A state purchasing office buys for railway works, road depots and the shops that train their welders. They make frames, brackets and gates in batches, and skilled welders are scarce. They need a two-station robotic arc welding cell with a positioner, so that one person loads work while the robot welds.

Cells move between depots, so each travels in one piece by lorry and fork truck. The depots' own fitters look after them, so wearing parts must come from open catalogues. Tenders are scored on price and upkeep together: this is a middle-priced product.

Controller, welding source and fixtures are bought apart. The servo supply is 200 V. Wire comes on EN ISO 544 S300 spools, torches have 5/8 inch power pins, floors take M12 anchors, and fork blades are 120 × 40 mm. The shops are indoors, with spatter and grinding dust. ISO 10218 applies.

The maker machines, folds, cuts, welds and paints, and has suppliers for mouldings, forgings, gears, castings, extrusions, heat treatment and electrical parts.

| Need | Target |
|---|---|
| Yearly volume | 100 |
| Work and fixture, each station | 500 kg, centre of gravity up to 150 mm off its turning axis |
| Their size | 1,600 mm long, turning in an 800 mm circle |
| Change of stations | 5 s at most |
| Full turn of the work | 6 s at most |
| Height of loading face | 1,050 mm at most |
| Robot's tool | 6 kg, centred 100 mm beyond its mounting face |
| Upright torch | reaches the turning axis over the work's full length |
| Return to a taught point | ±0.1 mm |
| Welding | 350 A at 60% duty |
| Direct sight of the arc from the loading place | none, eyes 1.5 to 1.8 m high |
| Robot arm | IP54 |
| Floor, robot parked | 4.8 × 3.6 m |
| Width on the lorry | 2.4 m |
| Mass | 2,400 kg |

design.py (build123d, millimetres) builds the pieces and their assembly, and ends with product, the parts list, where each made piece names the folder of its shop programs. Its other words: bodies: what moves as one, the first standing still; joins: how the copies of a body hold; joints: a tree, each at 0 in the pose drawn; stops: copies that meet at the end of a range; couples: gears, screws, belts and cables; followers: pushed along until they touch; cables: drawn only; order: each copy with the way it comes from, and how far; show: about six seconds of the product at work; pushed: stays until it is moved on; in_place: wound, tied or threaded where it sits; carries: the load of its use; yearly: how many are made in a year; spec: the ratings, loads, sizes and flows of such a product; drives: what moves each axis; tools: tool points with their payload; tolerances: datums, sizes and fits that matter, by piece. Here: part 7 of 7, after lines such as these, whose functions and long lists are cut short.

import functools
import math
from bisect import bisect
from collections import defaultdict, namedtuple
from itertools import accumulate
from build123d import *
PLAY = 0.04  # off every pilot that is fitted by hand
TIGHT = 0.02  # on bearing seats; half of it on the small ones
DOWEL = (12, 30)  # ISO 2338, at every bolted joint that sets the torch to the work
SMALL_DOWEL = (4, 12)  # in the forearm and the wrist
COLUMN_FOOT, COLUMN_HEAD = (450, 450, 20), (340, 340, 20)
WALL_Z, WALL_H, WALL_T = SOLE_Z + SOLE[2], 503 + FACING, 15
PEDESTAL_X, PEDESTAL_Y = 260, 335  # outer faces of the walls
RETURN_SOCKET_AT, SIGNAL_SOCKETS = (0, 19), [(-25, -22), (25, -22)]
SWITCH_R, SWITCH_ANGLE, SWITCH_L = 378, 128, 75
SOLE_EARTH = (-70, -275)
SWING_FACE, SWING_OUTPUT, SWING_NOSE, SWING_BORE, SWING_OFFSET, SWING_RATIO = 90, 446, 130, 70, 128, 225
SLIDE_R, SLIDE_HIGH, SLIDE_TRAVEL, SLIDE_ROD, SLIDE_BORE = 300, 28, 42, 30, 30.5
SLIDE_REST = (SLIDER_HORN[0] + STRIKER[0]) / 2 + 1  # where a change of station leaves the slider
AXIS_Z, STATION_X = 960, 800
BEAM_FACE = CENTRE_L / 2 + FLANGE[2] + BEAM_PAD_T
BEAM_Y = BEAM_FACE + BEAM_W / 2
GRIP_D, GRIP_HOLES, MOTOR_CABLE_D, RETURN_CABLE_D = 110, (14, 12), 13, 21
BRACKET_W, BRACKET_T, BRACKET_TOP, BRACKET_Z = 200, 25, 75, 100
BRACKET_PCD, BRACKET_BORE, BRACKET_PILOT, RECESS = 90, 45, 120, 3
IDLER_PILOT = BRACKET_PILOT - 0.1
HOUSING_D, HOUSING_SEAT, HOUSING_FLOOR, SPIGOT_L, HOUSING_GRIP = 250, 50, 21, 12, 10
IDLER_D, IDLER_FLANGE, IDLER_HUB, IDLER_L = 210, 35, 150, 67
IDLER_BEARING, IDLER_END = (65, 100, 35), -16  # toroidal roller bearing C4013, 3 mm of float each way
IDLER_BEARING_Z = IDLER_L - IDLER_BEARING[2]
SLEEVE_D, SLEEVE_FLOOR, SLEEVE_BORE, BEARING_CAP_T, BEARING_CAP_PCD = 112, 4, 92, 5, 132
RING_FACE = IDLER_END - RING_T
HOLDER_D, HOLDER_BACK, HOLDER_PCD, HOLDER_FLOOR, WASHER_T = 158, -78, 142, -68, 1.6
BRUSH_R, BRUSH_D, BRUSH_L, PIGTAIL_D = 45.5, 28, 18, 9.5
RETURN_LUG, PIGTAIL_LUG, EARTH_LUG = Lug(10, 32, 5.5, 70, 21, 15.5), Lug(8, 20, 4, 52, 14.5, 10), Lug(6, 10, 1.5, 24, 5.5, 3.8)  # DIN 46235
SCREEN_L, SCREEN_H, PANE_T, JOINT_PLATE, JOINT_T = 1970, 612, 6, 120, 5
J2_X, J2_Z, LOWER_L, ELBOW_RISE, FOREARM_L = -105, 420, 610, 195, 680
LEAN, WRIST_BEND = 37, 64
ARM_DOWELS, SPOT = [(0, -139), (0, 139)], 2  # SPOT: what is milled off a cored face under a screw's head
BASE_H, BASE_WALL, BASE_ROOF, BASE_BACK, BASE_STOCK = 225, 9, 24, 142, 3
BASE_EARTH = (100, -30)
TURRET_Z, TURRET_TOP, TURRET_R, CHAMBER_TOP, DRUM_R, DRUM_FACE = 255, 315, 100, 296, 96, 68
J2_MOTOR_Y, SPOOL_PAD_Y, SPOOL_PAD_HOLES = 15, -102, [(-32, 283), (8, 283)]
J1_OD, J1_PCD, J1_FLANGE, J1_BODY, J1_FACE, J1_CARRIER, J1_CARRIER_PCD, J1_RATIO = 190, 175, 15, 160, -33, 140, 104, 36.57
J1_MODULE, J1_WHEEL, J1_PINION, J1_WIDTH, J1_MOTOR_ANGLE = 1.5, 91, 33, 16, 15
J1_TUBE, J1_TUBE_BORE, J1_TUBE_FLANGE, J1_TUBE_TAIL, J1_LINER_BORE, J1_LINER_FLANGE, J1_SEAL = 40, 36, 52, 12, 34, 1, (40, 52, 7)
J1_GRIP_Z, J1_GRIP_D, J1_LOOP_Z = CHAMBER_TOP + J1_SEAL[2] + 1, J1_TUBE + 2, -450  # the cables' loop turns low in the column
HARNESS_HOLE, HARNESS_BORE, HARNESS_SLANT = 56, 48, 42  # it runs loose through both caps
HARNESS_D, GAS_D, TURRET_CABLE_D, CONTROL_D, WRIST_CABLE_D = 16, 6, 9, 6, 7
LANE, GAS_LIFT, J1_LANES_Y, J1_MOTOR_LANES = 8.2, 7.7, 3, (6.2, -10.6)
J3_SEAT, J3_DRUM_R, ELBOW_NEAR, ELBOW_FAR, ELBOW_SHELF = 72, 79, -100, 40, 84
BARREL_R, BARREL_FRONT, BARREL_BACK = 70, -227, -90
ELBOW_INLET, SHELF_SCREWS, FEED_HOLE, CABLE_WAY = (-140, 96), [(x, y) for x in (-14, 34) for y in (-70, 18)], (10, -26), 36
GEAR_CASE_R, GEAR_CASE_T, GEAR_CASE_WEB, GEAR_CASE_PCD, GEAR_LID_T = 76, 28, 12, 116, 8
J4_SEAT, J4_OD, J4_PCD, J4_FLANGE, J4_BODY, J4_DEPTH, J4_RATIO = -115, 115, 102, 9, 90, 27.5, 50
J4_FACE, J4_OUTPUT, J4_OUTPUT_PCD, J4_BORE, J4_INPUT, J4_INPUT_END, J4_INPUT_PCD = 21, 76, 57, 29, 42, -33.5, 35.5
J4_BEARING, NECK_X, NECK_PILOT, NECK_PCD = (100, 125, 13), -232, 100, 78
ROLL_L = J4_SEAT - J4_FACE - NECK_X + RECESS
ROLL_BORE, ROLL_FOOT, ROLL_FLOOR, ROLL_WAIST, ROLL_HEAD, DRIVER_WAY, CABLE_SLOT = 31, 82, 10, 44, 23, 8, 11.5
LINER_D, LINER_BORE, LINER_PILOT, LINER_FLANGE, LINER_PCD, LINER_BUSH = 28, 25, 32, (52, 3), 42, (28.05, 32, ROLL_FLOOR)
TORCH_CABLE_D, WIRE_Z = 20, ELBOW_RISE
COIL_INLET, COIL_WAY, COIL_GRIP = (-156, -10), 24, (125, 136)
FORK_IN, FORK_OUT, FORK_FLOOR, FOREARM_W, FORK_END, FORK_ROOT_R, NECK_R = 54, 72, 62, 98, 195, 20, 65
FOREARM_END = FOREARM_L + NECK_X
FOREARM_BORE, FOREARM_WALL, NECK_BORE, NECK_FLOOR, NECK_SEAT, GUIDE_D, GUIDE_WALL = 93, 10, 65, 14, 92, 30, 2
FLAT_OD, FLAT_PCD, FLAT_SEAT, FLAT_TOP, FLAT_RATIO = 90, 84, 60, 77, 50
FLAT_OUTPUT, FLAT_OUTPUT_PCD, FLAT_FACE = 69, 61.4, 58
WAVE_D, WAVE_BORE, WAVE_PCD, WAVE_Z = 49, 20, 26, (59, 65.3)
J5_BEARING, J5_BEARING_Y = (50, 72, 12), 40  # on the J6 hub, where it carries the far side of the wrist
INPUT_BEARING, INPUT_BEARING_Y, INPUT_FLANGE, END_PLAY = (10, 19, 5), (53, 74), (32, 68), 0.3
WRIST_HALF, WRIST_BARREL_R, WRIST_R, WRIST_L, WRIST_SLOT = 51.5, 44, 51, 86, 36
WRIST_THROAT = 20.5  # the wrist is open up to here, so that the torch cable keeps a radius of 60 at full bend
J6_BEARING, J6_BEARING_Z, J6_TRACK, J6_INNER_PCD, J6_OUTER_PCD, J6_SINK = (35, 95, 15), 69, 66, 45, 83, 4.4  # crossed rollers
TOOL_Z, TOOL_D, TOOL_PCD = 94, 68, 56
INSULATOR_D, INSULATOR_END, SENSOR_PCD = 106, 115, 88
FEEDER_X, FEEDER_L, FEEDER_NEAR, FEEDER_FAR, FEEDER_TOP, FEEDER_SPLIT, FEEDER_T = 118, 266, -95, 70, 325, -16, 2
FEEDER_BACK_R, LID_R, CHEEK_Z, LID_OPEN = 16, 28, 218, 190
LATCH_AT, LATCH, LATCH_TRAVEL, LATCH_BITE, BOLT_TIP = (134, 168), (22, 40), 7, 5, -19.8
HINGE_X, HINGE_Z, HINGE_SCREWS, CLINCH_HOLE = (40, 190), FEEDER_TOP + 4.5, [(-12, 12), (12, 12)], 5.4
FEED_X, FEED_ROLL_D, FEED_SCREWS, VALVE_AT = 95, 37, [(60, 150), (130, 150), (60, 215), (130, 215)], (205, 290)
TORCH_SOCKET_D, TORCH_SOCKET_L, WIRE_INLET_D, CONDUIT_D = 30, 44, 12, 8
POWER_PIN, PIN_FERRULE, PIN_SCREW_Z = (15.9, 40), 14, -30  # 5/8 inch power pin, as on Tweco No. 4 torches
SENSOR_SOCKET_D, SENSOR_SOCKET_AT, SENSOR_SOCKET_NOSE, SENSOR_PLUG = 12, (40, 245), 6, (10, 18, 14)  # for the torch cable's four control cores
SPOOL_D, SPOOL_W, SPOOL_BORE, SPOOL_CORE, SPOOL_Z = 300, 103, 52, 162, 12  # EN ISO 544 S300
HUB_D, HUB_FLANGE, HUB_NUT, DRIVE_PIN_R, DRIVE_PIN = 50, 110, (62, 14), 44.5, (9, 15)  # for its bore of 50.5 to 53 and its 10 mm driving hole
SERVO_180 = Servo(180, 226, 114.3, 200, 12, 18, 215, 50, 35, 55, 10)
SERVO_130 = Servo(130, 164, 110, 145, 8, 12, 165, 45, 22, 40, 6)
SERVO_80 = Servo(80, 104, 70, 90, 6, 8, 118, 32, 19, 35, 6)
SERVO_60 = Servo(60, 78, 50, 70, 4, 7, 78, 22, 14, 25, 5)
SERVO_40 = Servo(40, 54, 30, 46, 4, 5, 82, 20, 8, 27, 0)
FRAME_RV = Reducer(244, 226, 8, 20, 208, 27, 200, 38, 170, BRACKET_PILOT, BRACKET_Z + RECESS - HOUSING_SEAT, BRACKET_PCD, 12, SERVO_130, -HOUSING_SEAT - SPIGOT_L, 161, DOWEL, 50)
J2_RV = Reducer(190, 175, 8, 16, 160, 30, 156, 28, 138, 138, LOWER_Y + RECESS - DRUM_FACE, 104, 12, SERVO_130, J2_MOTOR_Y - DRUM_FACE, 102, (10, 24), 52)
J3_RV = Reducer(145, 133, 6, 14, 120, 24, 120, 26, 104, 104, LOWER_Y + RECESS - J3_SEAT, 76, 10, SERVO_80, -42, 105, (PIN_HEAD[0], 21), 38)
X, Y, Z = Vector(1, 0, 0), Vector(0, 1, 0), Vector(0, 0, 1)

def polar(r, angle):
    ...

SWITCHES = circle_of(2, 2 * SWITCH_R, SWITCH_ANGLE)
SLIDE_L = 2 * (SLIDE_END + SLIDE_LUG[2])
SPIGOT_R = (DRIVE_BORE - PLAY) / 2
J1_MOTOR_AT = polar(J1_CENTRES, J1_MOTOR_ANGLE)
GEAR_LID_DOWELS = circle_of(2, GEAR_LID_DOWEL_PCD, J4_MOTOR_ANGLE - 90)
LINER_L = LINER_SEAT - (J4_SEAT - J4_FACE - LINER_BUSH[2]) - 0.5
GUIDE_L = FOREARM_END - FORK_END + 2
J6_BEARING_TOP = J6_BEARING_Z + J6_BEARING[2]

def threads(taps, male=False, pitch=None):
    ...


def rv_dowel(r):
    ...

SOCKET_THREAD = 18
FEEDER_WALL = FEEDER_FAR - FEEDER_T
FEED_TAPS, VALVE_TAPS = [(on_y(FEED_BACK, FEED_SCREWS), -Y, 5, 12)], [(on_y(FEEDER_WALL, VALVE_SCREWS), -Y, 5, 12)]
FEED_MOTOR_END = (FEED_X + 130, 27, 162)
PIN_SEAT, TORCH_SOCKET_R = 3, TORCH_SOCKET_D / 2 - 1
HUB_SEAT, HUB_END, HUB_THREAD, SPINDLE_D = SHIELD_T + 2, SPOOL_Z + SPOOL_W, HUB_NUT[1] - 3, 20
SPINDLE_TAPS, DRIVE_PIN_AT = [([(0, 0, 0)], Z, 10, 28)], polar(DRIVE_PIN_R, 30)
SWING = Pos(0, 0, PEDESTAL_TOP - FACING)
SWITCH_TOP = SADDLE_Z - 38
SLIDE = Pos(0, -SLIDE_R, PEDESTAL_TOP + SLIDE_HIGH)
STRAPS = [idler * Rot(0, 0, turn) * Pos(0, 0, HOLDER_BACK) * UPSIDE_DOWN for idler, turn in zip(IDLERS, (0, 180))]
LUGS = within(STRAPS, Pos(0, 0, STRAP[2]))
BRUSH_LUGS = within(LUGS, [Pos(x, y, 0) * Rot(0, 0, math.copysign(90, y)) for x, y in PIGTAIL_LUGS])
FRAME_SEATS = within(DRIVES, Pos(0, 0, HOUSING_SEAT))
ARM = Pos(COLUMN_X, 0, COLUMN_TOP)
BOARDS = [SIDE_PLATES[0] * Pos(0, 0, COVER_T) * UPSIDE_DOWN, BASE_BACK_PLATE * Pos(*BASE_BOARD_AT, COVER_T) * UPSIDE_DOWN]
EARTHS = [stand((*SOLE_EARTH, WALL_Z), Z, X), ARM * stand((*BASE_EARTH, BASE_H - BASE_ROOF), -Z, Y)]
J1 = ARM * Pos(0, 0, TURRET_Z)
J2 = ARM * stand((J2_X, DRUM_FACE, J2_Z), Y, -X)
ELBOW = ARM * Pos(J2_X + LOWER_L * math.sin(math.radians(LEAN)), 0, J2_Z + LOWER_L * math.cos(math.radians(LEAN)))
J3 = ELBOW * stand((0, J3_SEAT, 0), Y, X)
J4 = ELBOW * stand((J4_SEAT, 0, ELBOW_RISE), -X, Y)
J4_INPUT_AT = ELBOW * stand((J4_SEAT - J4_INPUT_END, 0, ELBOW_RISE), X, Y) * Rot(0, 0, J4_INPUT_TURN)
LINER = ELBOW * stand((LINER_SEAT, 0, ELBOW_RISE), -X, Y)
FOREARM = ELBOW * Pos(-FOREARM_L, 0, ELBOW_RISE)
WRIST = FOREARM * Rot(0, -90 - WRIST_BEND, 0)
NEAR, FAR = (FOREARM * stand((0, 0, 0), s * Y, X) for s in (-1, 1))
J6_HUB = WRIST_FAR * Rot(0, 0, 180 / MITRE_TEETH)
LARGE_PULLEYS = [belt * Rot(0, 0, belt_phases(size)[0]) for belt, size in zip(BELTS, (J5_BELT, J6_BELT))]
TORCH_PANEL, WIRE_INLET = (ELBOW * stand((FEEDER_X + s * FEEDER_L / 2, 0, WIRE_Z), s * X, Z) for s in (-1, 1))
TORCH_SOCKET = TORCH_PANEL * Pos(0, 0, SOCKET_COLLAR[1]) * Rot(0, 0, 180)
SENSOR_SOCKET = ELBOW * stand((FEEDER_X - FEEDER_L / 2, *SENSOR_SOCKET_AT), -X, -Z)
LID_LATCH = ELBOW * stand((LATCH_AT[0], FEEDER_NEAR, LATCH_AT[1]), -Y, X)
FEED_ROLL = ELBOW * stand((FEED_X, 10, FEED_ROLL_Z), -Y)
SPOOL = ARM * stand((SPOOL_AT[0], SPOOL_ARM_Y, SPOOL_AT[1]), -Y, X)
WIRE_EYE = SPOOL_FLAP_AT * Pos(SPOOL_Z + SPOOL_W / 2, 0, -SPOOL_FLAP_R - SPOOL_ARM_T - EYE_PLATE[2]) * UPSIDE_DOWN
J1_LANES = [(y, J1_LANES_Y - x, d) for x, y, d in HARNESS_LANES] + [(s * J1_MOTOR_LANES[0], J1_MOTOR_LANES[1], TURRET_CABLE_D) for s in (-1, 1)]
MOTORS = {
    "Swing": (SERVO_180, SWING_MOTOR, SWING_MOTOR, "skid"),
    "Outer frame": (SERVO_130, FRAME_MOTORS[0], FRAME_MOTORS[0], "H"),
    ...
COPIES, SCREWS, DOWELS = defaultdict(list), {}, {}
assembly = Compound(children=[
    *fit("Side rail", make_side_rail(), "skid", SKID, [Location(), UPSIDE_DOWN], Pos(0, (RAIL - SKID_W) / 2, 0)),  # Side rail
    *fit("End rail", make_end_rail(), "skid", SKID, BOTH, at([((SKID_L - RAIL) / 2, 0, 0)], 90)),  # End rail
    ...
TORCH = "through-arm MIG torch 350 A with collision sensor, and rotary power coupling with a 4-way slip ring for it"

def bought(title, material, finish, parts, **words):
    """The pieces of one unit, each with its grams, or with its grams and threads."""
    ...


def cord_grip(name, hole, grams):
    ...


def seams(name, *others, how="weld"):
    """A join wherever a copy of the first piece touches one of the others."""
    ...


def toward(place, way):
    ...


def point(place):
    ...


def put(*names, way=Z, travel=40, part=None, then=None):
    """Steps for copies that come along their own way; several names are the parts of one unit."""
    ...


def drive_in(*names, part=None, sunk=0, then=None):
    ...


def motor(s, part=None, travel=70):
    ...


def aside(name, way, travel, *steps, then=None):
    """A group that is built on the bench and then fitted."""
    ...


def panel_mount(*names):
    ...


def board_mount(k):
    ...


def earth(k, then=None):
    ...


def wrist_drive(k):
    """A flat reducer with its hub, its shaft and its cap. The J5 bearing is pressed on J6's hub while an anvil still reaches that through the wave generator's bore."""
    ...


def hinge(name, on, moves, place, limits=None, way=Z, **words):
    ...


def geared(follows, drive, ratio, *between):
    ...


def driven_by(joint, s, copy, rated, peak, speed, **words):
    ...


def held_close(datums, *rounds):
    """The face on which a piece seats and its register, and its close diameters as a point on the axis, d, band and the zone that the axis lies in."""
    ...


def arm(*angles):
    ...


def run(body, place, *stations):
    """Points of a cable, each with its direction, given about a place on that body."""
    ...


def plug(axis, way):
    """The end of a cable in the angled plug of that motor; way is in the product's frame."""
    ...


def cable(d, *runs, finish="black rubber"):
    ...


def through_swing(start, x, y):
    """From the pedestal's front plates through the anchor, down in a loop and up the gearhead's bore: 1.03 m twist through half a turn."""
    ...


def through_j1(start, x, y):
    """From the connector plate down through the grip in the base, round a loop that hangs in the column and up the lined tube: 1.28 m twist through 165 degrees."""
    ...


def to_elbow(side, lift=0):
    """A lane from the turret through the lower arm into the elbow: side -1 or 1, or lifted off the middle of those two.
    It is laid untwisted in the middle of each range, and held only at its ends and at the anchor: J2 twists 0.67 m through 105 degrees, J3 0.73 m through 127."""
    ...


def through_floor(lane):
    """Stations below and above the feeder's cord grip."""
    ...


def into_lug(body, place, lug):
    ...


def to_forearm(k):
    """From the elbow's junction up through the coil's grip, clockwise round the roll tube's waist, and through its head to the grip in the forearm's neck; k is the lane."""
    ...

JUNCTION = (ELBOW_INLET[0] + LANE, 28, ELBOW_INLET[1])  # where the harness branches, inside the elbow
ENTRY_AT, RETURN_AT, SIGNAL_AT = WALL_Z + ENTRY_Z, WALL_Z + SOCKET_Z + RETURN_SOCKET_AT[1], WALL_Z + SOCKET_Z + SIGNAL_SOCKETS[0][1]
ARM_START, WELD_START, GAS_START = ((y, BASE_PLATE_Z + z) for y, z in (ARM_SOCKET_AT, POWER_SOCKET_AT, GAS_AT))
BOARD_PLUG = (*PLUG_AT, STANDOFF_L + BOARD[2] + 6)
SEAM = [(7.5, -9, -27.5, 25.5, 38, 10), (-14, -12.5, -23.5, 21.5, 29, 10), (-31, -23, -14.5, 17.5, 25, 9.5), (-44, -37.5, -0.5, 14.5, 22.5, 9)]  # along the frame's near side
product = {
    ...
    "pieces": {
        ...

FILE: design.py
        **bought("inductive proximity switch M12 x 1, 24 V PNP, 4 mm", "brass", "nickel", {"Station switch": (35, threads([([(0, 0, -2)], -Z, 12, SWITCH_L - 2)], True, 1))}),
        **cord_grip("Cable grip", GRIP_D, 170),
        **cord_grip("J1 cord grip", J1_GRIP_D, 12),
        **bought(f"open grommet for a {HARNESS_HOLE} mm hole, bore {HARNESS_BORE}", "rubber", "black rubber", {"Grommet": 9}, flexible=True),
        **cord_grip("Harness grip", CABLE_WAY, 8),
        **cord_grip("Elbow cord grip", CABLE_WAY, 7),
        **cord_grip("Feeder cord grip", CABLE_WAY, 11),
        **cord_grip("Coil grip", COIL_WAY, 5),
        **cord_grip("Neck grip", NECK_BORE, 33),
        **bought(f"silicone grommet for a {FOREARM_BORE} mm hole and a {GUIDE_D} mm tube", "silicone", "light grey plastic", {"Fork grommet": 90}, flexible=True),
        **bought(f"glazing channel for slot 8 and a {PANE_T} mm pane, by the metre", "rubber EPDM", "black rubber", {"Glazing channel": 170}),
        **bought("tubular cable lug DIN 46235, 120 mm2, M10", "copper", "tin", {"Return lug": 110}),
        **bought("tubular cable lug DIN 46235, 50 mm2, M8", "copper", "tin", {"Brush lug": 45}),
        **bought("tubular cable lug DIN 46235, 6 mm2, M6", "copper", "tin", {"Earth lug": 3}),
        **bought("serrated lock washer DIN 6798 A 6.4", "spring steel", "zinc steel", {"Earth washer": 0.4}),
        **bought("serrated lock washer DIN 6798 A 6.4", "spring steel", "zinc steel", {"Entry plate washer": 0.4}),
        **bought("serrated lock washer DIN 6798 A 5.3", "spring steel", "zinc steel", {"Connector plate washer": 0.3}),
        **bought("heavy washer DIN 7349, 13 x 30 x 6", "mild steel", "zinc steel", {"Idler shelf washer": 27}),
        **bought("large washer ISO 7093, 6.4 x 18 x 1.6", "mild steel", "zinc steel", {"Feeder washer": 2.8}),
        **bought("polymer plain bearing sleeve 28 x 32 x 10, dry running, for 130 C", "PA6-GF30", "black plastic", {"Liner bush": 3}),
        **bought(f"flanged PTFE sleeve {J1_LINER_BORE} x {J1_TUBE_BORE}, cut to length", "PTFE", "white plastic", {"J1 liner": 24}),
        **bought("polyurethane bush 25 x 45 x 25, 90 Shore A", "TPU", "black rubber", {"Buffer": 33}),
        **bought("polyurethane bush 20 x 36 x 25, 90 Shore A", "TPU", "black rubber", {"Arm buffer": 21}),
        **bought("polyurethane bush 30 x 54 x 60, 90 Shore A", "TPU", "black rubber", {"Swing buffer": 114}),
        **bought("steel butt hinge 40 x 38, one leaf drilled, one to weld", "mild steel S235", "#6f7470 paint", {"Hinge leaf": 20, "Lid leaf": 14}),
        **bought("press-in flush slam latch 22 x 40, with sprung bolt", "PA6", "#4a4f4c plastic", {"Latch body": 7, "Latch bolt": 4}),
        **bought("wire feed drive with worm gear motor and encoder, 24 V 65 W, rolls 37 mm", "aluminium", "#3a3d3b paint", {"Feed drive": (1900, threads(FEED_TAPS)), "Feed roll": 150}),
        **bought("gas solenoid valve 24 V 5 W", "brass", "black plastic", {"Gas valve": (130, threads(VALVE_TAPS))}),
        **bought("spool S300 with 15 kg of 1.2 mm welding wire", "steel", "#3b403c plastic", {"Wire spool": 15700}),
        **bought("braked spool hub for S300 spools, 20 kg, with drive pin and sprung friction brake, 0.5 to 3 N m", "PA6-GF30", "black plastic",
                 {"Spindle": (290, threads(SPINDLE_TAPS)), "Spool hub": (290, threads([([(0, 0, HUB_END - 3)], Z, HUB_D, HUB_THREAD + 2)], True, 3))}),
        **bought("hand nut M50 x 3 for a spool hub", "PA6-GF30", "#3b403c plastic", {"Spindle cap": (25, threads([([(0, 0, 0)], Z, HUB_D, HUB_THREAD)], pitch=3))}),
        **bought(TORCH, "aluminium", "aluminium", {"Collision sensor": 1300}),
        **bought(TORCH, "aluminium", "black plastic", {"Torch boot": 250}),
        **bought(TORCH, "brass", "aluminium", {"Torch neck": 650}),
    },
    "bodies": {body: [c.name for copies in COPIES.values() for c in copies if c.body == body] for body in dict.fromkeys(c.body for copies in COPIES.values() for c in copies)},
    "joins": [
        # MAG fillet and butt welds, all before painting
        *seams("Side rail", "End rail", "Cross tube", "Fork tube", "Column bearer", "Deck", "Pedestal pad", "Foot tab"),
        *seams("End rail", "Column bearer", "Deck", "Pedestal pad"),
        *seams("Cross tube", "Pedestal pad"),
        *seams("Column pad", "Column bearer"),
        *seams("Column tube", "Column foot", "Column head"),
        *seams("Pedestal sole", "Front wall", "Rear wall", "Side wall", "Rib", "Lifting rib"),
        *seams("Top plate", "Front wall", "Rear wall", "Side wall", "Stop lug"),
        *seams("Side wall", "Front wall", "Rear wall", "Lifting rib", "Cable anchor"),
        *seams("Rib", "Front wall", "Rear wall"),
        *seams("Centre beam", "Saddle", "Saddle gusset", "Beam flange"),
        *seams("Saddle", "Saddle gusset", "Swing striker"),
        *seams("End beam", "Beam pad"),
        *seams("Guard stub", "Guard rail", "Stub plate"),
        *seams("Bracket", "Bracket shelf"),
        *seams("Frame side", "Frame end", "Side strip"),
        *seams("Frame end", "End strip", "Drive pad", "Idler pad"),
        # TIG on the feeder's sheet
        *seams("Feeder case", "Feeder front", "Feeder back", "Latch keeper"),
        *seams("Feeder lid", "Lid cheek", "Lid leaf"),
        # retaining compound, which also seals the J1 tube against the grease
        *seams("J1 cable tube", "Arm base", how="glue"),
        *seams("J4 bearing inner", "Roll tube", how="glue"),
        *seams("J5 bearing outer", "Wrist", how="glue"),
        *seams("Input bearing inner", "Input shaft", how="glue"),
        # epoxy, which only keeps the ring on until the torch is screwed into it
        *seams("Nut ring", "Torch insulator", how="glue"),
        # solvent cement
        *seams("Shield band", "Shield back", "Shield rim", how="glue"),
        # clinched, pressed, or squeezed in as rubber; the latch body's spring tabs aren't drawn
        *[join for pair in (("Standoff", "Board cover", "Connector plate"), ("Clinch nut", "Feeder case"), ("Latch body", "Feeder lid"), ("Liner bush", "Roll tube"), ("Sensor plug", "Sensor socket"),
                            ("Stop pin", "Arm base", "Buffer"), ("Arm stop pin", "Lower arm", "Arm buffer"), ("Swing buffer", "Stop rod"),
                            ("Column dowel", "Column pad", "Column foot"), ("Sole dowel", "Pedestal pad", "Pedestal sole"), ("Beam dowel", "Beam pad", "Beam flange"), ("Arm dowel", "Column head"),
                            ("Bracket dowel", "Frame reducer output"), ("Shoulder dowel", "J2 reducer output"), ("Elbow dowel", "Lower arm"), ("Gear lid dowel", "Gear case"),
                            ("Hub dowel", "Wrist hub"), ("Flange dowel", "Tool flange"), ("Sensor dowel", "Torch insulator"),
                            ("Cable grip", "Centre beam", "Cable anchor"), ("J1 cord grip", "Turret", "J1 anchor"), ("Grommet", "Shoulder cap", "Elbow cap"), ("Elbow cord grip", "Elbow"), ("Feeder cord grip", "Feeder pad"),
                            ("Harness grip", "Harness anchor"), ("Coil grip", "Elbow"), ("Neck grip", "Forearm", "Guide tube"), ("Fork grommet", "Forearm", "Guide tube"),
                            ("Idler bearing inner", "Idler shaft"), ("Bearing sleeve", "Idler bearing outer", "Idler housing"),
                            ("Housing seal", "Drive housing"), ("J1 seal", "Turret"), ("J2 seal", "Turret"), ("J6 seal", "Wrist"), ("Sealing cap", "Wrist"),
                            ("J4 bearing outer", "Elbow"), ("J5 bearing inner", "Wrist hub"), ("Input bearing outer", "Wrist hub", "Input cap")) for join in seams(*pair, how="press")],
        # a key drives the pinion; retaining compound keeps it on its shaft
        ["J1 pinion-1", "Rotor 130-3", "glue"],
    ],
    "joints": [
        # The controller swings the H only with the arm at home, and keeps the arm off the frames and off its own base.
        hinge("swing", "skid", "H", SWING, [-180, 180]),
        {**hinge("swing stop", "skid", "stop slider", SLIDE, [-SLIDE_TRAVEL - SLIDE_REST, SLIDE_TRAVEL - SLIDE_REST], X), "type": "slide"},
        hinge("outer frame", "H", "outer frame", FRAME_SEATS[0], [-360, 360]),
        hinge("inner frame", "H", "inner frame", FRAME_SEATS[1], [-360, 360]),
        hinge("J1", "skid", "turret", J1, [-165, 165]),
        hinge("J2", "turret", "lower arm", J2, [-135 - LEAN, 75 - LEAN], after={"inner frame": 60, "J3": 205, "J5": 130}),  # far forward it passes the frame only folded, with the frame rolled aside
        hinge("J3", "lower arm", "elbow", J3, [LEAN - 83, LEAN + 170]),
        hinge("J4", "elbow", "forearm", J4, [-180, 180]),
        hinge("J5", "forearm", "wrist", FAR, [WRIST_BEND - 130, WRIST_BEND + 130]),
        hinge("J6", "wrist", "torch", WRIST * Pos(0, 0, TOOL_Z), [-360, 360]),
        *[hinge(f"{axis} rotor", body, f"{axis} rotor", place) for axis, (_, place, _, body) in MOTORS.items()],
        hinge("J1 gear", "turret", "J1 gear", J1),
        hinge("J4 input", "elbow", "J4 input", J4_INPUT_AT),
        hinge("J5 input", "forearm", "J5 input", LARGE_PULLEYS[0]),
        hinge("J6 hub", "wrist", "J6 hub", J6_HUB * Pos(0, 0, J5_BEARING_Y)),
        hinge("J6 input", "forearm", "J6 input", LARGE_PULLEYS[1]),
        hinge("wire feed", "elbow", "feed roll", FEED_ROLL),
        hinge("spool", "turret", "spool", SPOOL, holds_by=["Spool hub-1", "Spindle-1"]),
        hinge("lid", "elbow", "lid", ELBOW * Pos(FEEDER_X, FEEDER_SPLIT, HINGE_Z), [0, LID_OPEN], -X, holds_by=["Latch bolt-1", "Latch keeper-1"], after={"latch": LATCH_TRAVEL}),
        {**hinge("latch", "lid", "latch", LID_LATCH, [0, LATCH_TRAVEL], Y, holds_by="hand"), "type": "slide"},
    ],
    "followers": [{"joint": "swing stop", "between": ["Stop slider-1", "Swing striker-1"], "pushed": True}],
    "stops": [
        *[{"joint": "swing stop", "at": s * SLIDE_TRAVEL - SLIDE_REST, "between": ["Stop slider-1", f"Swing buffer-{k}"]} for k, s in ((1, 1), (2, -1))],
        {"joint": "lid", "at": 0, "between": ["Feeder lid-1", "Feeder front-1"]},
        {"joint": "lid", "at": LID_OPEN, "between": ["Feeder lid-1", "Feeder case-1"]},
        *[{"joint": "latch", "at": end, "between": ["Latch bolt-1", "Latch body-1"]} for end in (0, LATCH_TRAVEL)],
    ],
    "couples": [
        geared("Swing rotor", "swing", SWING_RATIO, "Swing gearhead input-1", "Swing gearhead output-1"),
        geared("Outer frame rotor", "outer frame", FRAME_RV.ratio, "Frame reducer input-1", "Frame reducer output-1"),
        geared("Inner frame rotor", "inner frame", FRAME_RV.ratio, "Frame reducer input-2", "Frame reducer output-2"),
        geared("J1 gear", "J1", -J1_RATIO, "J1 reducer input-1", "J1 reducer case-1"),
        {"follows": "J1 rotor", "drive": "J1 gear", "ratio": J1_WHEEL / J1_PINION, "between": ["J1 pinion-1", "J1 wheel-1"]},
        geared("J2 rotor", "J2", J2_RV.ratio, "J2 reducer input-1", "J2 reducer output-1"),
        geared("J3 rotor", "J3", -J3_RV.ratio, "J3 reducer input-1", "J3 reducer case-1"),
        geared("J4 input", "J4", J4_RATIO, "J4 reducer input-1", "J4 reducer output-1"),
        {"follows": "J4 rotor", "drive": "J4 input", "between": ["J4 motor pulley-1", "J4 pulley-1"], "belt": "J4 belt-1"},
        geared("J5 input", "J5", -FLAT_RATIO - 1, "Wrist reducer input-1", "Wrist reducer output-1"),
        {"follows": "J5 rotor", "drive": "J5 input", "between": ["Small pulley-1", "Large pulley-1"], "belt": "J5 belt-1"},
        {"follows": "J6 hub", "drive": "J6", "ratio": -1, "between": ["Mitre pinion-1", "Mitre wheel-1"]},
        geared("J6 input", "J6 hub", FLAT_RATIO + 1, "Wrist reducer input-2", "Wrist reducer output-2"),
        {"follows": "J6 rotor", "drive": "J6 input", "between": ["Small pulley-2", "J6 pulley-1"], "belt": "J6 belt-1"},
    ],
    # Torques are the lesser of motor x ratio x efficiency (0.8, in the wrist 0.7) and the reducer's own rating.
    # J1's main bearing takes 980 N m of tilt in work, which the controller keeps to, and 1960 N m for a moment, which covers J2's peak in an emergency stop.
    "drives": [
        driven_by("swing", SERVO_180, 1, 2500, 6400, 50),
        driven_by("outer frame", SERVO_130, 1, 920, 2600, 70),
        driven_by("inner frame", SERVO_130, 2, 920, 2600, 70),
        driven_by("J1", SERVO_130, 3, 265, 660, 175),
        driven_by("J2", SERVO_130, 4, 580, 1500, 175),
        driven_by("J3", SERVO_80, 1, 165, 410, 185),
        driven_by("J4", SERVO_60, 1, 39, 98, 330),
        driven_by("J5", SERVO_40, 1, 17, 39, 360),
        driven_by("J6", SERVO_40, 2, 11, 30, 600, **{"with": "J5"}),
        {"joint": "wire feed", "by": ["Feed drive-1", "Feed roll-1"], "rated": 2.5, "peak": 6, "speed": 1100},
    ],
    "tools": [{"on": "Tool flange-1", "at": point(WRIST * Pos(0, 0, TOOL_Z)), "payload_kg": 6}],
    # Electrics. Controller and welding source stand apart; their cables end at the sockets.
    # Rail 1, 200 V three-phase from the nine servo drives: swing 17 A (50 A peak, 4 mm2); frames 8 A (25 A, 1.5 mm2);
    #   J1 and J2 8 A (25 A, 1 mm2); J3 4.7 A (14 A, 0.75 mm2); J4 1.6 A, J5 and J6 1.1 A (5 A, 0.25 mm2).
    #   Each motor has one hybrid cable for power, earth, brake and encoder, and its drive limits its current and heat.
    #   An earth wire runs from each connector to a screw on the pedestal and on the arm's base; serrated washers bond the connectors' plates.
    # Rail 2, 24 V 10 A from the cabinet: nine brakes (0.3 to 1 A, each on its drive's brake output), gas valve (0.2 A, a digital output),
    #   feed motor (3 A, the feed controller, its encoder on a counter input), station switches (two inputs), collision sensor (stop circuit).
    #   The sensor's two closed contacts have four insulated cores: slip ring, torch cable, pigtail, sensor plug and socket, feeder lead, arm harness, arm connector.
    # Rail 3, 5 V 0.1 A from each drive to its encoder; with the mains off a 3.6 V cell on each back-up board keeps the turn counts.
    # Rail 4, welding current, 14 to 36 V, 350 A at 60% duty: welding socket, 70 mm2 cable for 105 C (25 W/m, 82 C in the arm), torch socket, power pin, torch, work, frame,
    #   idler pad, bracket, idler shaft, ring, two brushes (250 A each), braids, strap, lug, 120 mm2 cable (500 A), return socket. Its contact faces are left bare. Laminate at the drive pad,
    #   round the idler's bearing and at the tool flange keeps it out of every bearing. Feed drive, torch socket and wire are insulated from the feeder's case, and that from the arm.
    # Gas: coupling, hose, valve, hose, torch socket, torch. Wire: spool, eye, conduit, inlet, liner, rolls, liner, torch socket, torch.
    # The cables through the swing, J1, J2 and J3 are made for 180 degrees of twist a metre; those of J5 and J6 only bend, in their coil round J4.
    # The stop buttons on the cabinet and pendant, and the collision sensor, cut all drives on two channels; the brakes then close.
    "cables": [
        cable(16, run("skid", Location(), ((0, -PEDESTAL_Y + 15, ENTRY_AT - 14), Y), ((70, -150, ENTRY_AT - 14), Y), ((120, 0, 390), (0, 1, 0.3)), ((60, 55, 413), -X)), plug("Swing", -X)),
        *[cable(MOTOR_CABLE_D, through_swing(ENTRY_AT + 6, s * GRIP_HOLES[0], -GRIP_HOLES[1]), run("H", Location(), ((s * 14, -90, 940), -Y), ((s * 14, 60 - BEAM_FACE, 940), -Y), ((s * 130, -BEAM_Y, 930), s * X), ((s * 660, -BEAM_Y, 907), s * X),
                                                              ((s * 718, -1208, 907), -Y), ((s * 718, -1220, 907), -Y), ((s * 760, -1263, 907), s * X)), plug(axis, s * X))
          for s, axis in ((-1, "Outer frame"), (1, "Inner frame"))],
        *[cable(RETURN_CABLE_D, through_swing(RETURN_AT, s * GRIP_HOLES[0], GRIP_HOLES[1]), run("H", Location(), ((s * 14, 90, 940), Y), ((s * 14, BEAM_FACE - 40, 940), Y), ((s * 150, 1170, AXIS_Z), s * X)), into_lug("H", lug, RETURN_LUG))
          for s, lug in zip((-1, 1), LUGS)],
        *[cable(PIGTAIL_D, run("H", strap, ((0, s * BRUSH_R, HOLDER_BACK - RING_FACE + BRUSH_L), Z), ((0, s * BRUSH_R, 22), Z), ((16, s * 67, 50), (0.5, s, 0)), ((4, s * 99, 26), (-1, 0, -0.7))),
                into_lug("H", BRUSH_LUGS[2 * k + (s > 0)], PIGTAIL_LUG), finish="copper") for k, strap in enumerate(STRAPS) for s in (-1, 1)],
        cable(4, run("skid", Location(), ((-10, -PEDESTAL_Y + 15, ENTRY_AT - 18), Y), ((-18, SOLE_EARTH[1], WALL_Z + 30), -Z)), into_lug("skid", EARTHS[0], EARTH_LUG), finish="green plastic"),
        cable(4, run("skid", ARM, ((BASE_BACK - 15, ARM_START[0] + 12, ARM_START[1] + 6), -X), ((BASE_EARTH[0], 12, 120), Z), ((BASE_EARTH[0], 14, 180), Z)), into_lug("skid", EARTHS[1], EARTH_LUG), finish="green plastic"),
        *[cable(5, run("skid", Location(), ((x, -PEDESTAL_Y + 15, SIGNAL_AT), Y), ((sx * 0.85, min(sy, -240) + 10, 470), (0, 0.3, 1)), ((sx, sy, 640), Z), ((sx, sy, SWITCH_TOP - SWITCH_L), Z)))
          for (x, _), (sx, sy) in zip(SIGNAL_SOCKETS, SWITCHES)],
        cable(4, run("skid", BOARDS[0], (BOARD_PLUG, Z)), run("skid", Location(), ((60, -250, 300), (-0.4, -1, -0.3)), ((18, -PEDESTAL_Y + 15, ENTRY_AT), -Y))),
        cable(4, run("skid", BOARDS[1], (BOARD_PLUG, Z)), run("skid", ARM, ((80, -28, 115), -Z), ((BASE_BACK - 15, ARM_START[0] - 10, ARM_START[1] + 8), X))),
        cable(TURRET_CABLE_D, through_j1((ARM_START[0] + 5, ARM_START[1] + 9), *J1_LANES[4][:2]), run("turret", ARM, ((12, -9, 390), Z), ((14, 45, 470), (0, 1, 0.8)), ((50, 76.6, 489.5), X)), plug("J1", X)),
        cable(TURRET_CABLE_D, through_j1((ARM_START[0] - 8, ARM_START[1] - 4), *J1_LANES[3][:2]), run("turret", ARM, ((-18, -58, 367), -Y), ((-25, -126, 367), -Y), ((-58, -159.5, 367.4), -X)), plug("J2", -X)),
        cable(HARNESS_D, through_j1((ARM_START[0] + 5, ARM_START[1] - 6), LANE, J1_LANES_Y), to_elbow(-1)),
        cable(HARNESS_D, through_j1(WELD_START, -LANE, J1_LANES_Y), to_elbow(1),
              run("elbow", ELBOW, ((-125, -20, 68), (0.65, -0.45, -0.55)), ((-34, FEED_HOLE[1], 52), X), ((*FEED_HOLE, 96), Z), ((*FEED_HOLE, 125), Z), ((18, -8, WIRE_Z - 12), (0.1, 0.4, 1)))),
        cable(GAS_D, through_j1(GAS_START, *J1_LANES[2][:2]), to_elbow(0, GAS_LIFT),
              run("elbow", ELBOW, ((-132, -30, 84), (0.3, -1, -0.3)), ((-100, -42, 60), X), ((-12, -38, 58), X), *through_floor(2), ((60, -45, 255), X), ((215, -20, 265), X), ((242, 25, 285), Y),
                  ((VALVE_AT[0] + 30, FEEDER_WALL - 19, VALVE_AT[1]), (-1, 0.6, 0)))),
        cable(8, run("elbow", ELBOW, (JUNCTION, -Y), ((-105, -25, 60), (0.6, -0.6, -0.5)), ((-66, -70, 34), (0.4, -0.9, -0.1)), ((-36, -95, 32.4), X)), plug("J3", X)),
        cable(5, run("elbow", ELBOW, (JUNCTION, -Y), ((-138, -12, 100), (-0.4, -1, 0.15)), ((-168, -44, 114), (-0.6, -0.8, 0.25))), plug("J4", -Y)),
        cable(WRIST_CABLE_D, to_forearm(0), run("forearm", FOREARM, ((380, 14, -24), (-1, 0.35, 0.2)), ((325, 26, -2), (-1, 0, 0.3)), ((275, 25, 14), (-1, 0, 0.4))), plug("J5", -X)),
        cable(WRIST_CABLE_D, to_forearm(1), run("forearm", FOREARM, ((392, -22, -12), (-1, -0.3, 0.6)), ((364, -26, 26), (-0.6, 0, 0.8)), ((326, -25, 54), (-1, 0, 0.2))), plug("J6", -X)),
        cable(CONTROL_D, run("elbow", ELBOW, (JUNCTION, -Y), ((-100, -8, 60), X), ((-12, -14, 58), X), *through_floor(1), ((50, -25, 142), X), ((220, -20, 142), X), ((244, 6, 160), Y), (FEED_MOTOR_END, -X))),
        cable(4, run("elbow", ELBOW, ((FEED_MOTOR_END[0], FEED_MOTOR_END[1] + 6, FEED_MOTOR_END[2] + 12), X), ((241, 33, 192), Z), ((237, 35, 225), (-0.3, 0, 1)), ((200, 38, 248), -X)), run("elbow", SENSOR_SOCKET, ((0, 0, -SOCKET_THREAD), Z))),
        cable(4, run("elbow", SENSOR_SOCKET, ((SENSOR_PLUG[2], 0, SENSOR_PLUG[1] - SENSOR_PLUG[0] / 2), X)), run("elbow", TORCH_SOCKET, ((0, -TORCH_CABLE_D / 2, PIN_SEAT + PIN_FERRULE / 2), Y))),
        cable(4, run("elbow", ELBOW, ((FEED_MOTOR_END[0], FEED_MOTOR_END[1] - 6, FEED_MOTOR_END[2] + 12), X), ((240, 21, 205), Z), ((VALVE_AT[0], 20, VALVE_AT[1] - 11), Z))),

        *[cable(5, run("elbow", ELBOW, ((FEED_X + s * 30, 0, WIRE_Z), s * X)), run("elbow", socket_at, ((0, 0, -depth), Z)), finish="light grey plastic")
          for s, socket_at, depth in ((-1, TORCH_SOCKET, TORCH_SOCKET_L - 4), (1, WIRE_INLET, 4))],
        cable(GAS_D, run("elbow", ELBOW, ((VALVE_AT[0] - 30, FEEDER_WALL - 19, VALVE_AT[1]), -X), ((50, 30, 280), -X), ((18, 4, WIRE_Z + 13), -Z))),
        # the torch cable is 20 longer than the straight way; at any bend of J5 it bows through the fork and the open wrist with that length
        cable(TORCH_CABLE_D, run("elbow", TORCH_SOCKET, ((0, 0, PIN_SEAT + PIN_FERRULE), Z)), run("elbow", LINER, ((0, 0, LINER_L), Z)), run("forearm", FOREARM, ((FOREARM_END, 0, 0), -X), ((FORK_END - 5, 0, 0), -X), ((62, 0, 32), -X)),
              run("wrist", WRIST, ((0, 0, WRIST_THROAT), Z)), run("torch", WRIST, ((0, 0, INSULATOR_END), Z), ((0, 0, INSULATOR_END + 32), Z))),
        cable(1.2, run("turret", SPOOL, ((*polar(SPOOL_D / 2 - 9, 25), 63), (0, 1, 0))), run("turret", WIRE_EYE, ((0, 0, -SOCKET_THREAD), Z), ((0, 0, 0), Z)), finish="copper"),
        # the wire's conduit, 1.85 m; the arm needs 1.74 at its furthest
        cable(CONDUIT_D, run("turret", WIRE_EYE, ((0, 0, 0), Z), ((0, 0, 40), Z)), run("turret", ARM, ((290, -225, 670), X), ((420, -195, 530), (0.2, 0.2, -1)), ((590, -140, 340), (1, 0.2, 0)), ((750, -80, 530), Z)),
              run("elbow", ELBOW, ((480, -20, 20), Z)), run("elbow", WIRE_INLET, ((0, 0, 60), -Z), ((0, 0, 0), -Z)), finish="light grey plastic"),
    ],
    # Screws go in with medium thread lock, but for those of covers, terminals and the spool. Covers of the arm, and all faces of reducers and motors, get liquid gasket.
    # Cap screws are grade 12.9. Steel on steel they get full torque (M10: 75, M12: 128 N m); on bonded seals M10 gets 60, and at the frames' laminate M12 gets 80.
    # On or into aluminium, whose castings are aged to T6, they get M3 1.1, M4 2.5, M5 5, M6 9 and M8 20 N m; at the torch insulator M4 gets 2 and M5 4.
    # Each gear chamber is filled through one plug until grease shows at the other; a tenth is then drawn off, as room to swell. The belts run dry.
    "order": [
        *put("Side rail"), *put("Cross tube", travel=110), *put("Fork tube", travel=110), *put("End rail", travel=110), *put("Column bearer"), *put("Deck"), *put("Column pad"), *put("Pedestal pad"),
        *put("Foot tab", way=-Y, travel=60), *put("Foot pad", way=-Y, travel=140), *put("Foot stud", travel=45), *put("Foot nut", travel=45), *put("Jack screw", travel=25), *put("Jack nut", travel=110),
        *aside("column", Z, 40, put("Column foot"), put("Column tube", way=X), put("Column head")), *drive_in("Column screw"), *put("Column dowel"), *put("Arm dowel"),
        *aside("pedestal", Z, 40, put("Pedestal sole"), put("Side wall", way=Y), put("Cable anchor", way=Y, travel=400), put("Front wall"), put("Rear wall"), put("Rib", way=X), put("Lifting rib", way=X), put("Top plate"), put("Stop lug", way=Y, travel=60)),
        *drive_in("Sole screw"), *put("Sole dowel"), *earth(0, Y * -300), *put("Cable grip", travel=60, part=(1, 2), then=Z * 500),
        *aside("swing stop", Z, 80, put("Stop slider"), put("Swing buffer", way=Y, travel=80)), *put("Stop rod", way=-Z, travel=SLIDE_L + 10), *drive_in("Stop rod screw"),
        *aside("swing drive", Z, 400, put("Swing gearhead case", "Swing gearhead output", "Swing gearhead input"), put("Gearhead plug"), motor(SERVO_180), drive_in("Swing motor screw")), *drive_in("Gearhead screw"),
        *put("Station switch"), *put("Switch nut", travel=60),
        *aside("centre beam", Z, 80, put("Saddle"), put("Swing striker", way=-Z), put("Centre beam"), put("Cable grip", way=-Z, part=(0, 2)), put("Saddle gusset", way=Y), put("Beam flange", way=-Z), put("Station dog", way=X, travel=60), drive_in("Dog screw")), *drive_in("Saddle screw"), *put("Beam skirt"), *drive_in("Skirt screw"),
        *[step for k, s in enumerate((-1, 1)) for step in aside(f"end beam {k + 1}", s * Y, 40, put("End beam", part=(k, 2)), put("Beam pad", part=(k, 2)))], *drive_in("Beam screw", then=Z * 400), *put("Beam dowel", travel=50, then=Z * 400),
        *put("Drive housing"), *put("Housing plug"), *put("Housing seal", way=-Z, travel=60), *put("Bonded seal", travel=60), *drive_in("Drive housing screw", sunk=40, then=Z * 400),
        # A reducer takes its dowel on the bench, with the back of its carrier on the anvil, so that the main bearing bears none of the force.
        *[step for k in range(2) for step in aside(
            f"frame reducer {k + 1}", Y, 120, put("Frame reducer case", "Frame reducer output", "Frame reducer input", part=(k, 2)), put("Bracket dowel", part=(k, 2)))],
        *drive_in("Frame reducer screw", sunk=15, then=Z * 400),
        *motor(SERVO_130, (0, 2), 190), *drive_in("Frame motor screw"),
        *[step for k in range(2) for step in aside(
            f"idler {k + 1}", -Y, 125, put("Idler housing", part=(k, 2)), put("Bearing sleeve", travel=50, part=(k, 2)), put("Idler bearing outer", "Idler bearing inner", part=(k, 2)),
            put("Bearing cap", part=(k, 2)), drive_in("Bearing cap screw", part=(k, 2)), put("Idler shaft", travel=100, part=(k, 2)), put("Idler spacer", way=-Z, travel=60, part=(k, 2)),
            put("Return ring", way=-Z, part=(k, 2)), drive_in("Ring screw", part=(k, 2)))], *drive_in("Idler housing screw", sunk=100, then=Z * 400),
        *[step for k in range(4) for step in aside(f"bracket {k + 1}", (-1) ** k * Y, 30, put("Bracket", part=(k, 4)), put("Bracket shelf", way=-Y, part=(k, 4)))], *drive_in("Bracket screw", then=Z * 400), *put("Pad insulator", travel=300),
        *[step for k in range(2) for step in aside(f"frame {k + 1}", Z, 300, *[put(name, travel=90, part=(k, 2)) for name in ("Frame side", "Frame end", "Side strip", "End strip")], *[put(name, way=-Z, part=(k, 2)) for name in ("Drive pad", "Idler pad")])],
        *put("Shelf bush"), *put("Clamp insulator"), *put("Clamp plate"), *put("Drive shelf washer"), *put("Idler shelf washer"), *drive_in("Drive shelf screw", "Idler shelf screw"),
        # The brushes go in last, through the beam's window: by then the frame holds the idler shaft in the middle of its float.
        *[step for k in range(2) for step in aside(
            f"brushes {k + 1}", Y, 170, put("Brush holder", part=(k, 2)), put("Brush spring", travel=70, part=(k, 2)), put("Brush", travel=80, part=(k, 2)), put("Brush strap", part=(k, 2)), drive_in("Strap screw", part=(k, 2)),
            put("Brush lug", part=(k, 2)), put("Brush lug washer", part=(k, 2)), drive_in("Brush lug screw", part=(k, 2)))],
        *put("Holder washer", travel=90), *drive_in("Holder screw"), *put("Return lug", travel=60), *put("Lug washer", travel=60), *drive_in("Lug screw", sunk=40),
        *put("End cap"), *drive_in("End cap screw"), *put("Motor hood", way=-Z, travel=100), *drive_in("Hood screw"), *put("Beam cover"), *drive_in("Beam cover screw"), *put("Oval cover"), *drive_in("Oval cover screw"),
        *[step for k, s in enumerate((-1, 1)) for step in aside(f"guard {k + 1}", s * Y, 40, put("Stub plate", part=(k, 2)), put("Guard stub", part=(k, 2)), put("Guard rail", way=-Y, part=(k, 2)))], *drive_in("Stub screw"),
        *aside("entry plate", -Y, 30, put("Entry plate"), panel_mount("Bulkhead connector")), *put("Entry plate washer"), *drive_in("Entry plate screw"),
        *aside("socket plate", -Y, 30, put("Socket plate"), panel_mount("Return socket", "Signal socket")),
        *aside("board cover", X, 200, put("Board cover"), board_mount(0), then=Y * -1400), *put("Side cover"), *drive_in("Pedestal cover screw"),
        *put("Screen rail", way=-Y, part=(0, 2)), *put("Screen post"), {"put": [c.name for c in COPIES["Post nut"]], "from": list(Z), "travel": SCREEN_H},
        *[step for k in range(2) for step in aside(f"pane {k + 1}", Z, SCREEN_H, put("Screen pane", part=(k, 2)), [{"put": [f"Glazing channel-{k + 1}"], "in_place": "wound"}])], *put("Screen rail", way=-Y, part=(1, 2)),
        *put("Rail nut", way=X, travel=SCREEN_L), *put("Angle bracket", way=X), *drive_in("Angle screw"), *put("Corner plate"), *put("Tee plate"), *drive_in("Screen screw"),
        *aside("arm foot", Z, 40, put("Arm base"), earth(1, Z * -200), put("J1 cable tube", travel=20), put("J1 liner", travel=110), put("Stop pin", travel=60), put("Buffer"),
               aside("turret", Z, 110, put("Turret"), put("Turret plug"), put("J1 cord grip", travel=20, part=(0, 2), then=Y * -150), put("J1 seal", way=-Z, travel=60),
                     aside("J1 reducer", -Z, 50, put("J1 reducer case", "J1 reducer carrier", "J1 reducer input"), put("J1 wheel"), drive_in("J1 wheel screw")), drive_in("J1 case screw"),
                     aside("J1 motor", Z, 50, motor(SERVO_130, (2, 4)), put("J1 pinion")),
                     put("J2 seal", way=-Z, travel=60), aside("J2 reducer", Y, 60, put("J2 reducer case", "J2 reducer output", "J2 reducer input"), put("Shoulder dowel")),
                     put("J2 stop ring", travel=50), drive_in("J2 case screw"), motor(SERVO_130, (3, 4)), drive_in("Turret motor screw")),
               drive_in("J1 carrier screw"), aside("J1 anchor", -Z, 30, put("J1 anchor"), put("J1 cord grip", part=(1, 2))), drive_in("J1 anchor screw"),
               aside("connector plate", X, 40, put("Connector plate"), panel_mount("Arm connector", "Welding socket", "Gas coupling"), board_mount(1)), put("Connector plate washer"), drive_in("Connector plate screw")),
        # The arm comes wired; its loop goes down through the column's head, and is dressed through the hand hole.
        *[step for k, s in enumerate((-1, 1)) for step in drive_in("Arm foot screw", part=(k, 2), then=X * s * 200)], *put("Column cover"), *drive_in("Column cover screw"),
        *aside("lower arm", Y, 50, put("Lower arm"), put("Elbow dowel", way=-Z), put("Arm stop pin", travel=60), put("Arm buffer")), *put("Shoulder load ring", travel=60), *drive_in("Shoulder screw"),
        *aside("elbow", -Y, 50, put("Elbow"), put("Elbow cord grip"), put("Coil grip", travel=40, then=X * -120),
               aside("J3 drive", Y, 210, put("J3 reducer case", "J3 reducer output", "J3 reducer input"), motor(SERVO_80), drive_in("J3 motor screw"), put("J3 plug")), put("J3 stop ring", travel=50), drive_in("J3 case screw"),
               put("J4 reducer case", "J4 reducer output", "J4 reducer input", travel=160), drive_in("J4 case screw"), put("J4 bearing outer", "J4 bearing inner"),
               aside("roll tube", -X, 120, put("Roll tube"), put("Liner bush", way=-Z)), drive_in("Roll tube screw"),
               aside("gear case", X, 110, put("Gear case"), put("Gear lid dowel"),
                     aside("J4 motor", -X, 40, put("J4 motor plate"), motor(SERVO_60), drive_in("J4 motor screw"), put("J4 motor pulley"), drive_in("J4 key screw")), put("J4 plate washer"), drive_in("J4 plate screw")),
               drive_in("Gear case screw"), put("J4 pulley"), drive_in("J4 pulley screw"), [{"put": ["J4 belt-1"], "in_place": "wound"}],
               put("Gear lid"), drive_in("Gear lid screw"), put("Cable liner", way=-Z, travel=LINER_L + 10), drive_in("Liner screw"), put("Elbow cover"), drive_in("Elbow cover screw")),
        *put("Elbow load ring", travel=60), *drive_in("Elbow screw"), *put("Shoulder cap"), *put("Elbow cap"), *put("Grommet"),
        *aside("harness clamp", Y, 70, put("Harness anchor"), put("Harness grip"), put("Clamp cap"), drive_in("Harness anchor screw")), *drive_in("Cap screw"),
        *aside("forearm", -X, 40, put("Forearm"), put("Neck grip")), *put("Neck washer"), *drive_in("Neck screw"), *put("Guide tube", travel=GUIDE_L + 5, then=Z * 150), *put("Fork grommet", then=Z * 150),
        *aside("wrist", toward(WRIST, Z), 110, put("Wrist"), put("Wrist plug"), put("J6 seal", way=-Z, travel=80),
               aside("J6 spindle", toward(WRIST, Z), 80, put("Tool flange"), put("Flange dowel"), put("J6 bearing outer", "J6 bearing inner", way=-Z, travel=80), drive_in("Tool flange screw"),
                     put("Mitre wheel", way=-Z, travel=60), drive_in("Mitre wheel screw")), drive_in("J6 bearing screw")),
        *aside("J5 drive", -Y, 60, wrist_drive(0)), *drive_in("Wrist reducer screw", part=(0, 2)), *put("Wrist washer", travel=130), *drive_in("Wrist screw", sunk=100), *put("Sealing cap", travel=70),
        *aside("J6 drive", Y, 70, wrist_drive(1), put("Pinion shim", way=-Z), put("Mitre pinion", way=-Z), drive_in("Pinion screw")), *drive_in("Wrist reducer screw", part=(1, 2)),
        *[step for k, s in enumerate((-1, 1)) for step in aside(f"J{5 + k} motor", s * Y, 125, put("Motor plate", part=(k, 2)), motor(SERVO_40, (k, 2)), drive_in("Wrist motor screw", part=(k, 2)),
                                                                 put("Small pulley", part=(k, 2)), drive_in("Small pulley screw", part=(k, 2)))],
        *drive_in("Motor plate screw"), *put("Large pulley"), *put("J6 pulley"), *drive_in("Large pulley screw"), {"put": ["J5 belt-1", "J6 belt-1"], "in_place": "wound"},  # endless, laid on with the motor plates slid in
        *put("J5 belt cover"), *put("J6 belt cover"), *drive_in("Belt cover screw"),
        *aside("insulator", toward(WRIST, Z), 40, put("Torch insulator"), put("Sensor dowel"), put("Nut ring", way=-Z)), *put("Clamp ring"), *drive_in("Insulator screw", then=Y * -400),
        *put("Collision sensor", "Torch boot", "Torch neck"), *drive_in("Sensor screw", sunk=100),
        *put("Feeder bracket"), *drive_in("Feeder bracket screw"), *put("Feeder pad"),
        *aside("feeder", Z, 40, put("Feeder case"), put("Feeder front", way=-Z), put("Feeder back"), put("Latch keeper"), put("Clinch nut", travel=10), put("Socket bush"), put("Socket washer", way=-Z, travel=20),
               put("Torch socket", travel=60), put("Torch socket nut", way=-Z, travel=50), panel_mount("Wire inlet", "Sensor socket")),
        *put("Feeder bush", travel=60, then=Y * -200), *put("Feeder washer", travel=60, then=Y * -200), *drive_in("Feeder screw", sunk=30, then=Y * -200), *put("Feeder cord grip", travel=60, then=Y * -200),
        *aside("feed drive", -Y, 40, put("Feed drive", "Feed roll"), put("Drive insulator", way=-Z), drive_in("Feed drive screw"), then=(0, -170, 100)), *put("Gas valve", way=-Y, travel=170), *drive_in("Feeder wall screw"),
        *put("Power pin", travel=FOREARM_L - FORK_END + 30, then=Z * 150), *drive_in("Power pin screw", sunk=90), *put("Sensor plug", travel=10, then=Y * 100),
        *aside("lid", Z, 230, put("Feeder lid"), put("Lid cheek", way=X, travel=90), put("Hinge leaf", "Lid leaf"), put("Latch body", "Latch bolt")), *drive_in("Hinge screw"),
        *put("Spool spacer"),
        *aside("spool holder", -Y, 40, put("Spool arm"), put("Eye plate"), panel_mount("Wire eye"), aside("shield", -Y, 120, put("Shield back"), put("Shield band"), put("Shield rim")), put("Spindle", "Spool hub", travel=120), drive_in("Spindle screw")), *drive_in("Spool arm screw"),
        *put("Wire spool", travel=120), *put("Spindle cap"),
    ],
    "show": [
        {"move": {"swing": 180}, "seconds": 2},
        {"move": arm(27, -16, -24.5, 27.5, 48.5, 8), "seconds": 0.8},
        *[{"move": {**arm(*angles), "wire feed": 360 * k, "spool": 48 * k}, "seconds": 0.5, "steady": True} for k, angles in enumerate(SEAM, 1)],
        {"move": arm(0, 5, 5, -60, 20, 120), "seconds": 0.7},
        {"move": {"outer frame": 180, "inner frame": 180}, "seconds": 1.3},
        {"move": arm(0, 0, 0, 0, 0, 0), "seconds": 0.5},
    ],
    "tolerances": {
        "together": [["Column foot", "Column pad"], ["Pedestal sole", "Pedestal pad"], ["Beam flange", "Beam pad"]],
        "Drive housing": held_close([(IDLER_D / 2 - 4, 0, 0), (SPIGOT_R, 0, -6)], ((0, 0, HOUSING_SEAT - 10), FRAME_RV.body + PLAY, "H7", 0.05), ((0, 0, 3 - SPIGOT_L), SERVO_130.pilot + PLAY, "H7", 0.05)),
        "Idler housing": held_close([(IDLER_D / 2 - 4, 0, 0)], ((0, 0, IDLER_BEARING_Z + 10), SLEEVE_D, "H7")),
        "Bearing sleeve": held_close([(IDLER_BEARING[1] / 2, 0, -SLEEVE_FLOOR)], ((0, 0, 10), SLEEVE_D + TIGHT, "h7"), ((0, 0, 10), IDLER_BEARING[1] - TIGHT, "H7")),
        "Idler shaft": held_close([(BRACKET_BORE / 2 + 5, 0, BRACKET_Z + RECESS)], ((0, 0, IDLER_BEARING_Z + 10), IDLER_BEARING[0] + TIGHT, "js7"), ((0, 0, BRACKET_Z), IDLER_PILOT, "h8")),
        "Bracket": held_close([(BRACKET_BORE / 2 + 5, 0, RECESS)], ((0, 0, RECESS / 2), BRACKET_PILOT + PLAY, "H8"), ((*rv_dowel(FRAME_RV), 10), DOWEL[0] + TIGHT, "H7", 0.04)),
        "Column head": held_close([(0, 100, COLUMN_HEAD[2])], *[((*at, 10), DOWEL[0] - TIGHT, "H7") for at in ARM_DOWELS]),
        "Arm base": held_close([(80, 139, 0)], ((0, 0, BASE_H - RECESS / 2), J1_CARRIER + PLAY, "H8"), ((*ARM_DOWELS[0], 10), DOWEL[0] + TIGHT, "H7")),
        "Turret": held_close([(J1_PCD / 2, 0, TURRET_Z), (-(J1_BODY + PLAY) / 2, 0, TURRET_Z + 8)], ((0, 0, TURRET_Z + 8), J1_BODY + PLAY, "H8"), ((*J1_MOTOR_AT, TURRET_TOP - 3), SERVO_130.pilot + PLAY, "H7", 0.06),
                             ((J2_X, DRUM_FACE - 10, J2_Z), J2_RV.body + PLAY, "H8", 0.06), ((J2_X, J2_MOTOR_Y + 3, J2_Z), SERVO_130.pilot + PLAY, "H7", 0.06)),
        "Lower arm": held_close([(20, 0, RECESS), ((J2_RV.tip + PLAY) / 2, 0, RECESS / 2)], ((0, 0, RECESS / 2), J2_RV.tip + PLAY, "H8"), ((LOWER_L, 0, RECESS / 2), J3_RV.tip + PLAY, "H8", 0.1)),
        "Elbow": held_close([(J4_SEAT, J4_PCD / 2, ELBOW_RISE), (J4_SEAT + 10, 0, ELBOW_RISE + (J4_BODY + PLAY) / 2)], ((J4_SEAT + 10, 0, ELBOW_RISE), J4_BODY + PLAY, "H7"),
                            ((BARREL_FRONT + 5, 0, ELBOW_RISE), J4_BEARING[1] - TIGHT, "H7", 0.06), ((0, J3_SEAT - 10, 0), J3_RV.body + PLAY, "H8")),
        "Gear case": held_close([(0, 60, 0), (0, (J4_BODY + PLAY) / 2, RECESS / 2)], ((0, 0, RECESS / 2), J4_BODY + PLAY, "H7"), *[((*at, GEAR_CASE_T - 3), SMALL_DOWEL[0] - TIGHT, "H7", 0.05) for at in GEAR_LID_DOWELS]),
        "Gear lid": held_close([(0, 60, 0)], ((0, 0, 4), LINER_PILOT + PLAY, "H7"), ((*GEAR_LID_DOWELS[0], 4), SMALL_DOWEL[0] + TIGHT, "H7", 0.05)),
        "Roll tube": held_close([(J4_BORE / 2 + 4, 0, 0)], ((0, 0, ROLL_L - 10), J4_BEARING[0] - TIGHT, "h6"), ((0, 0, ROLL_FLOOR / 2), LINER_BUSH[1] - TIGHT, "H7")),
        "Forearm": held_close([(FOREARM_END - RECESS, 36, 0)], ((FOREARM_END - RECESS / 2, 0, 0), NECK_PILOT, "H7"), *[((0, s * (FLAT_SEAT + 6), 0), FLAT_OD + PLAY, "H7", 0.05) for s in (-1, 1)]),
        "Wrist": held_close([(42, 0, J6_BEARING_Z)], ((0, 0, WRIST_L - 10), J6_BEARING[1] + PLAY, "H7"), ((0, -J5_BEARING_Y - 5, 0), J5_BEARING[0] + PLAY, "H7", 0.04), ((0, J5_BEARING_Y + 5, 0), J5_BEARING[1] + TIGHT, "H7", 0.04)),
        "Wrist hub": held_close([(20, 0, FLAT_FACE)], ((0, 0, J5_BEARING_Y + 5), J5_BEARING[0] + TIGHT / 2, "js6"), ((0, 0, INPUT_BEARING_Y[0] + 2), INPUT_BEARING[1] - TIGHT / 2, "H6")),
        "Input shaft": held_close([(WAVE_BORE / 2 + 1, 0, WAVE_Z[1])], *[((0, 0, y + 2), INPUT_BEARING[0] - TIGHT, "h6") for y in INPUT_BEARING_Y]),
        "Input cap": held_close([(30, 0, FLAT_TOP)], ((0, 0, INPUT_BEARING_Y[1] + 2), INPUT_BEARING[1] - TIGHT / 2, "H6"), ((0, 0, FLAT_TOP - 1), FLAT_OD + PLAY, "H7")),
        "Tool flange": held_close([(J6_INNER_PCD / 2, 0, J6_BEARING_TOP)], ((0, 0, J6_BEARING_Z + 5), J6_BEARING[0] - TIGHT, "h6"), ((0, 0, TOOL_Z - 3), TOOL_D, "h7")),
    },
    "carries": [{"on": [f"Side strip-{k + 1}", f"Side strip-{k + 2}"], "newtons": 4900} for k in (0, 2)],
    "spec": {"grams": 2100000, "volts": 200, "ip": 54},
}
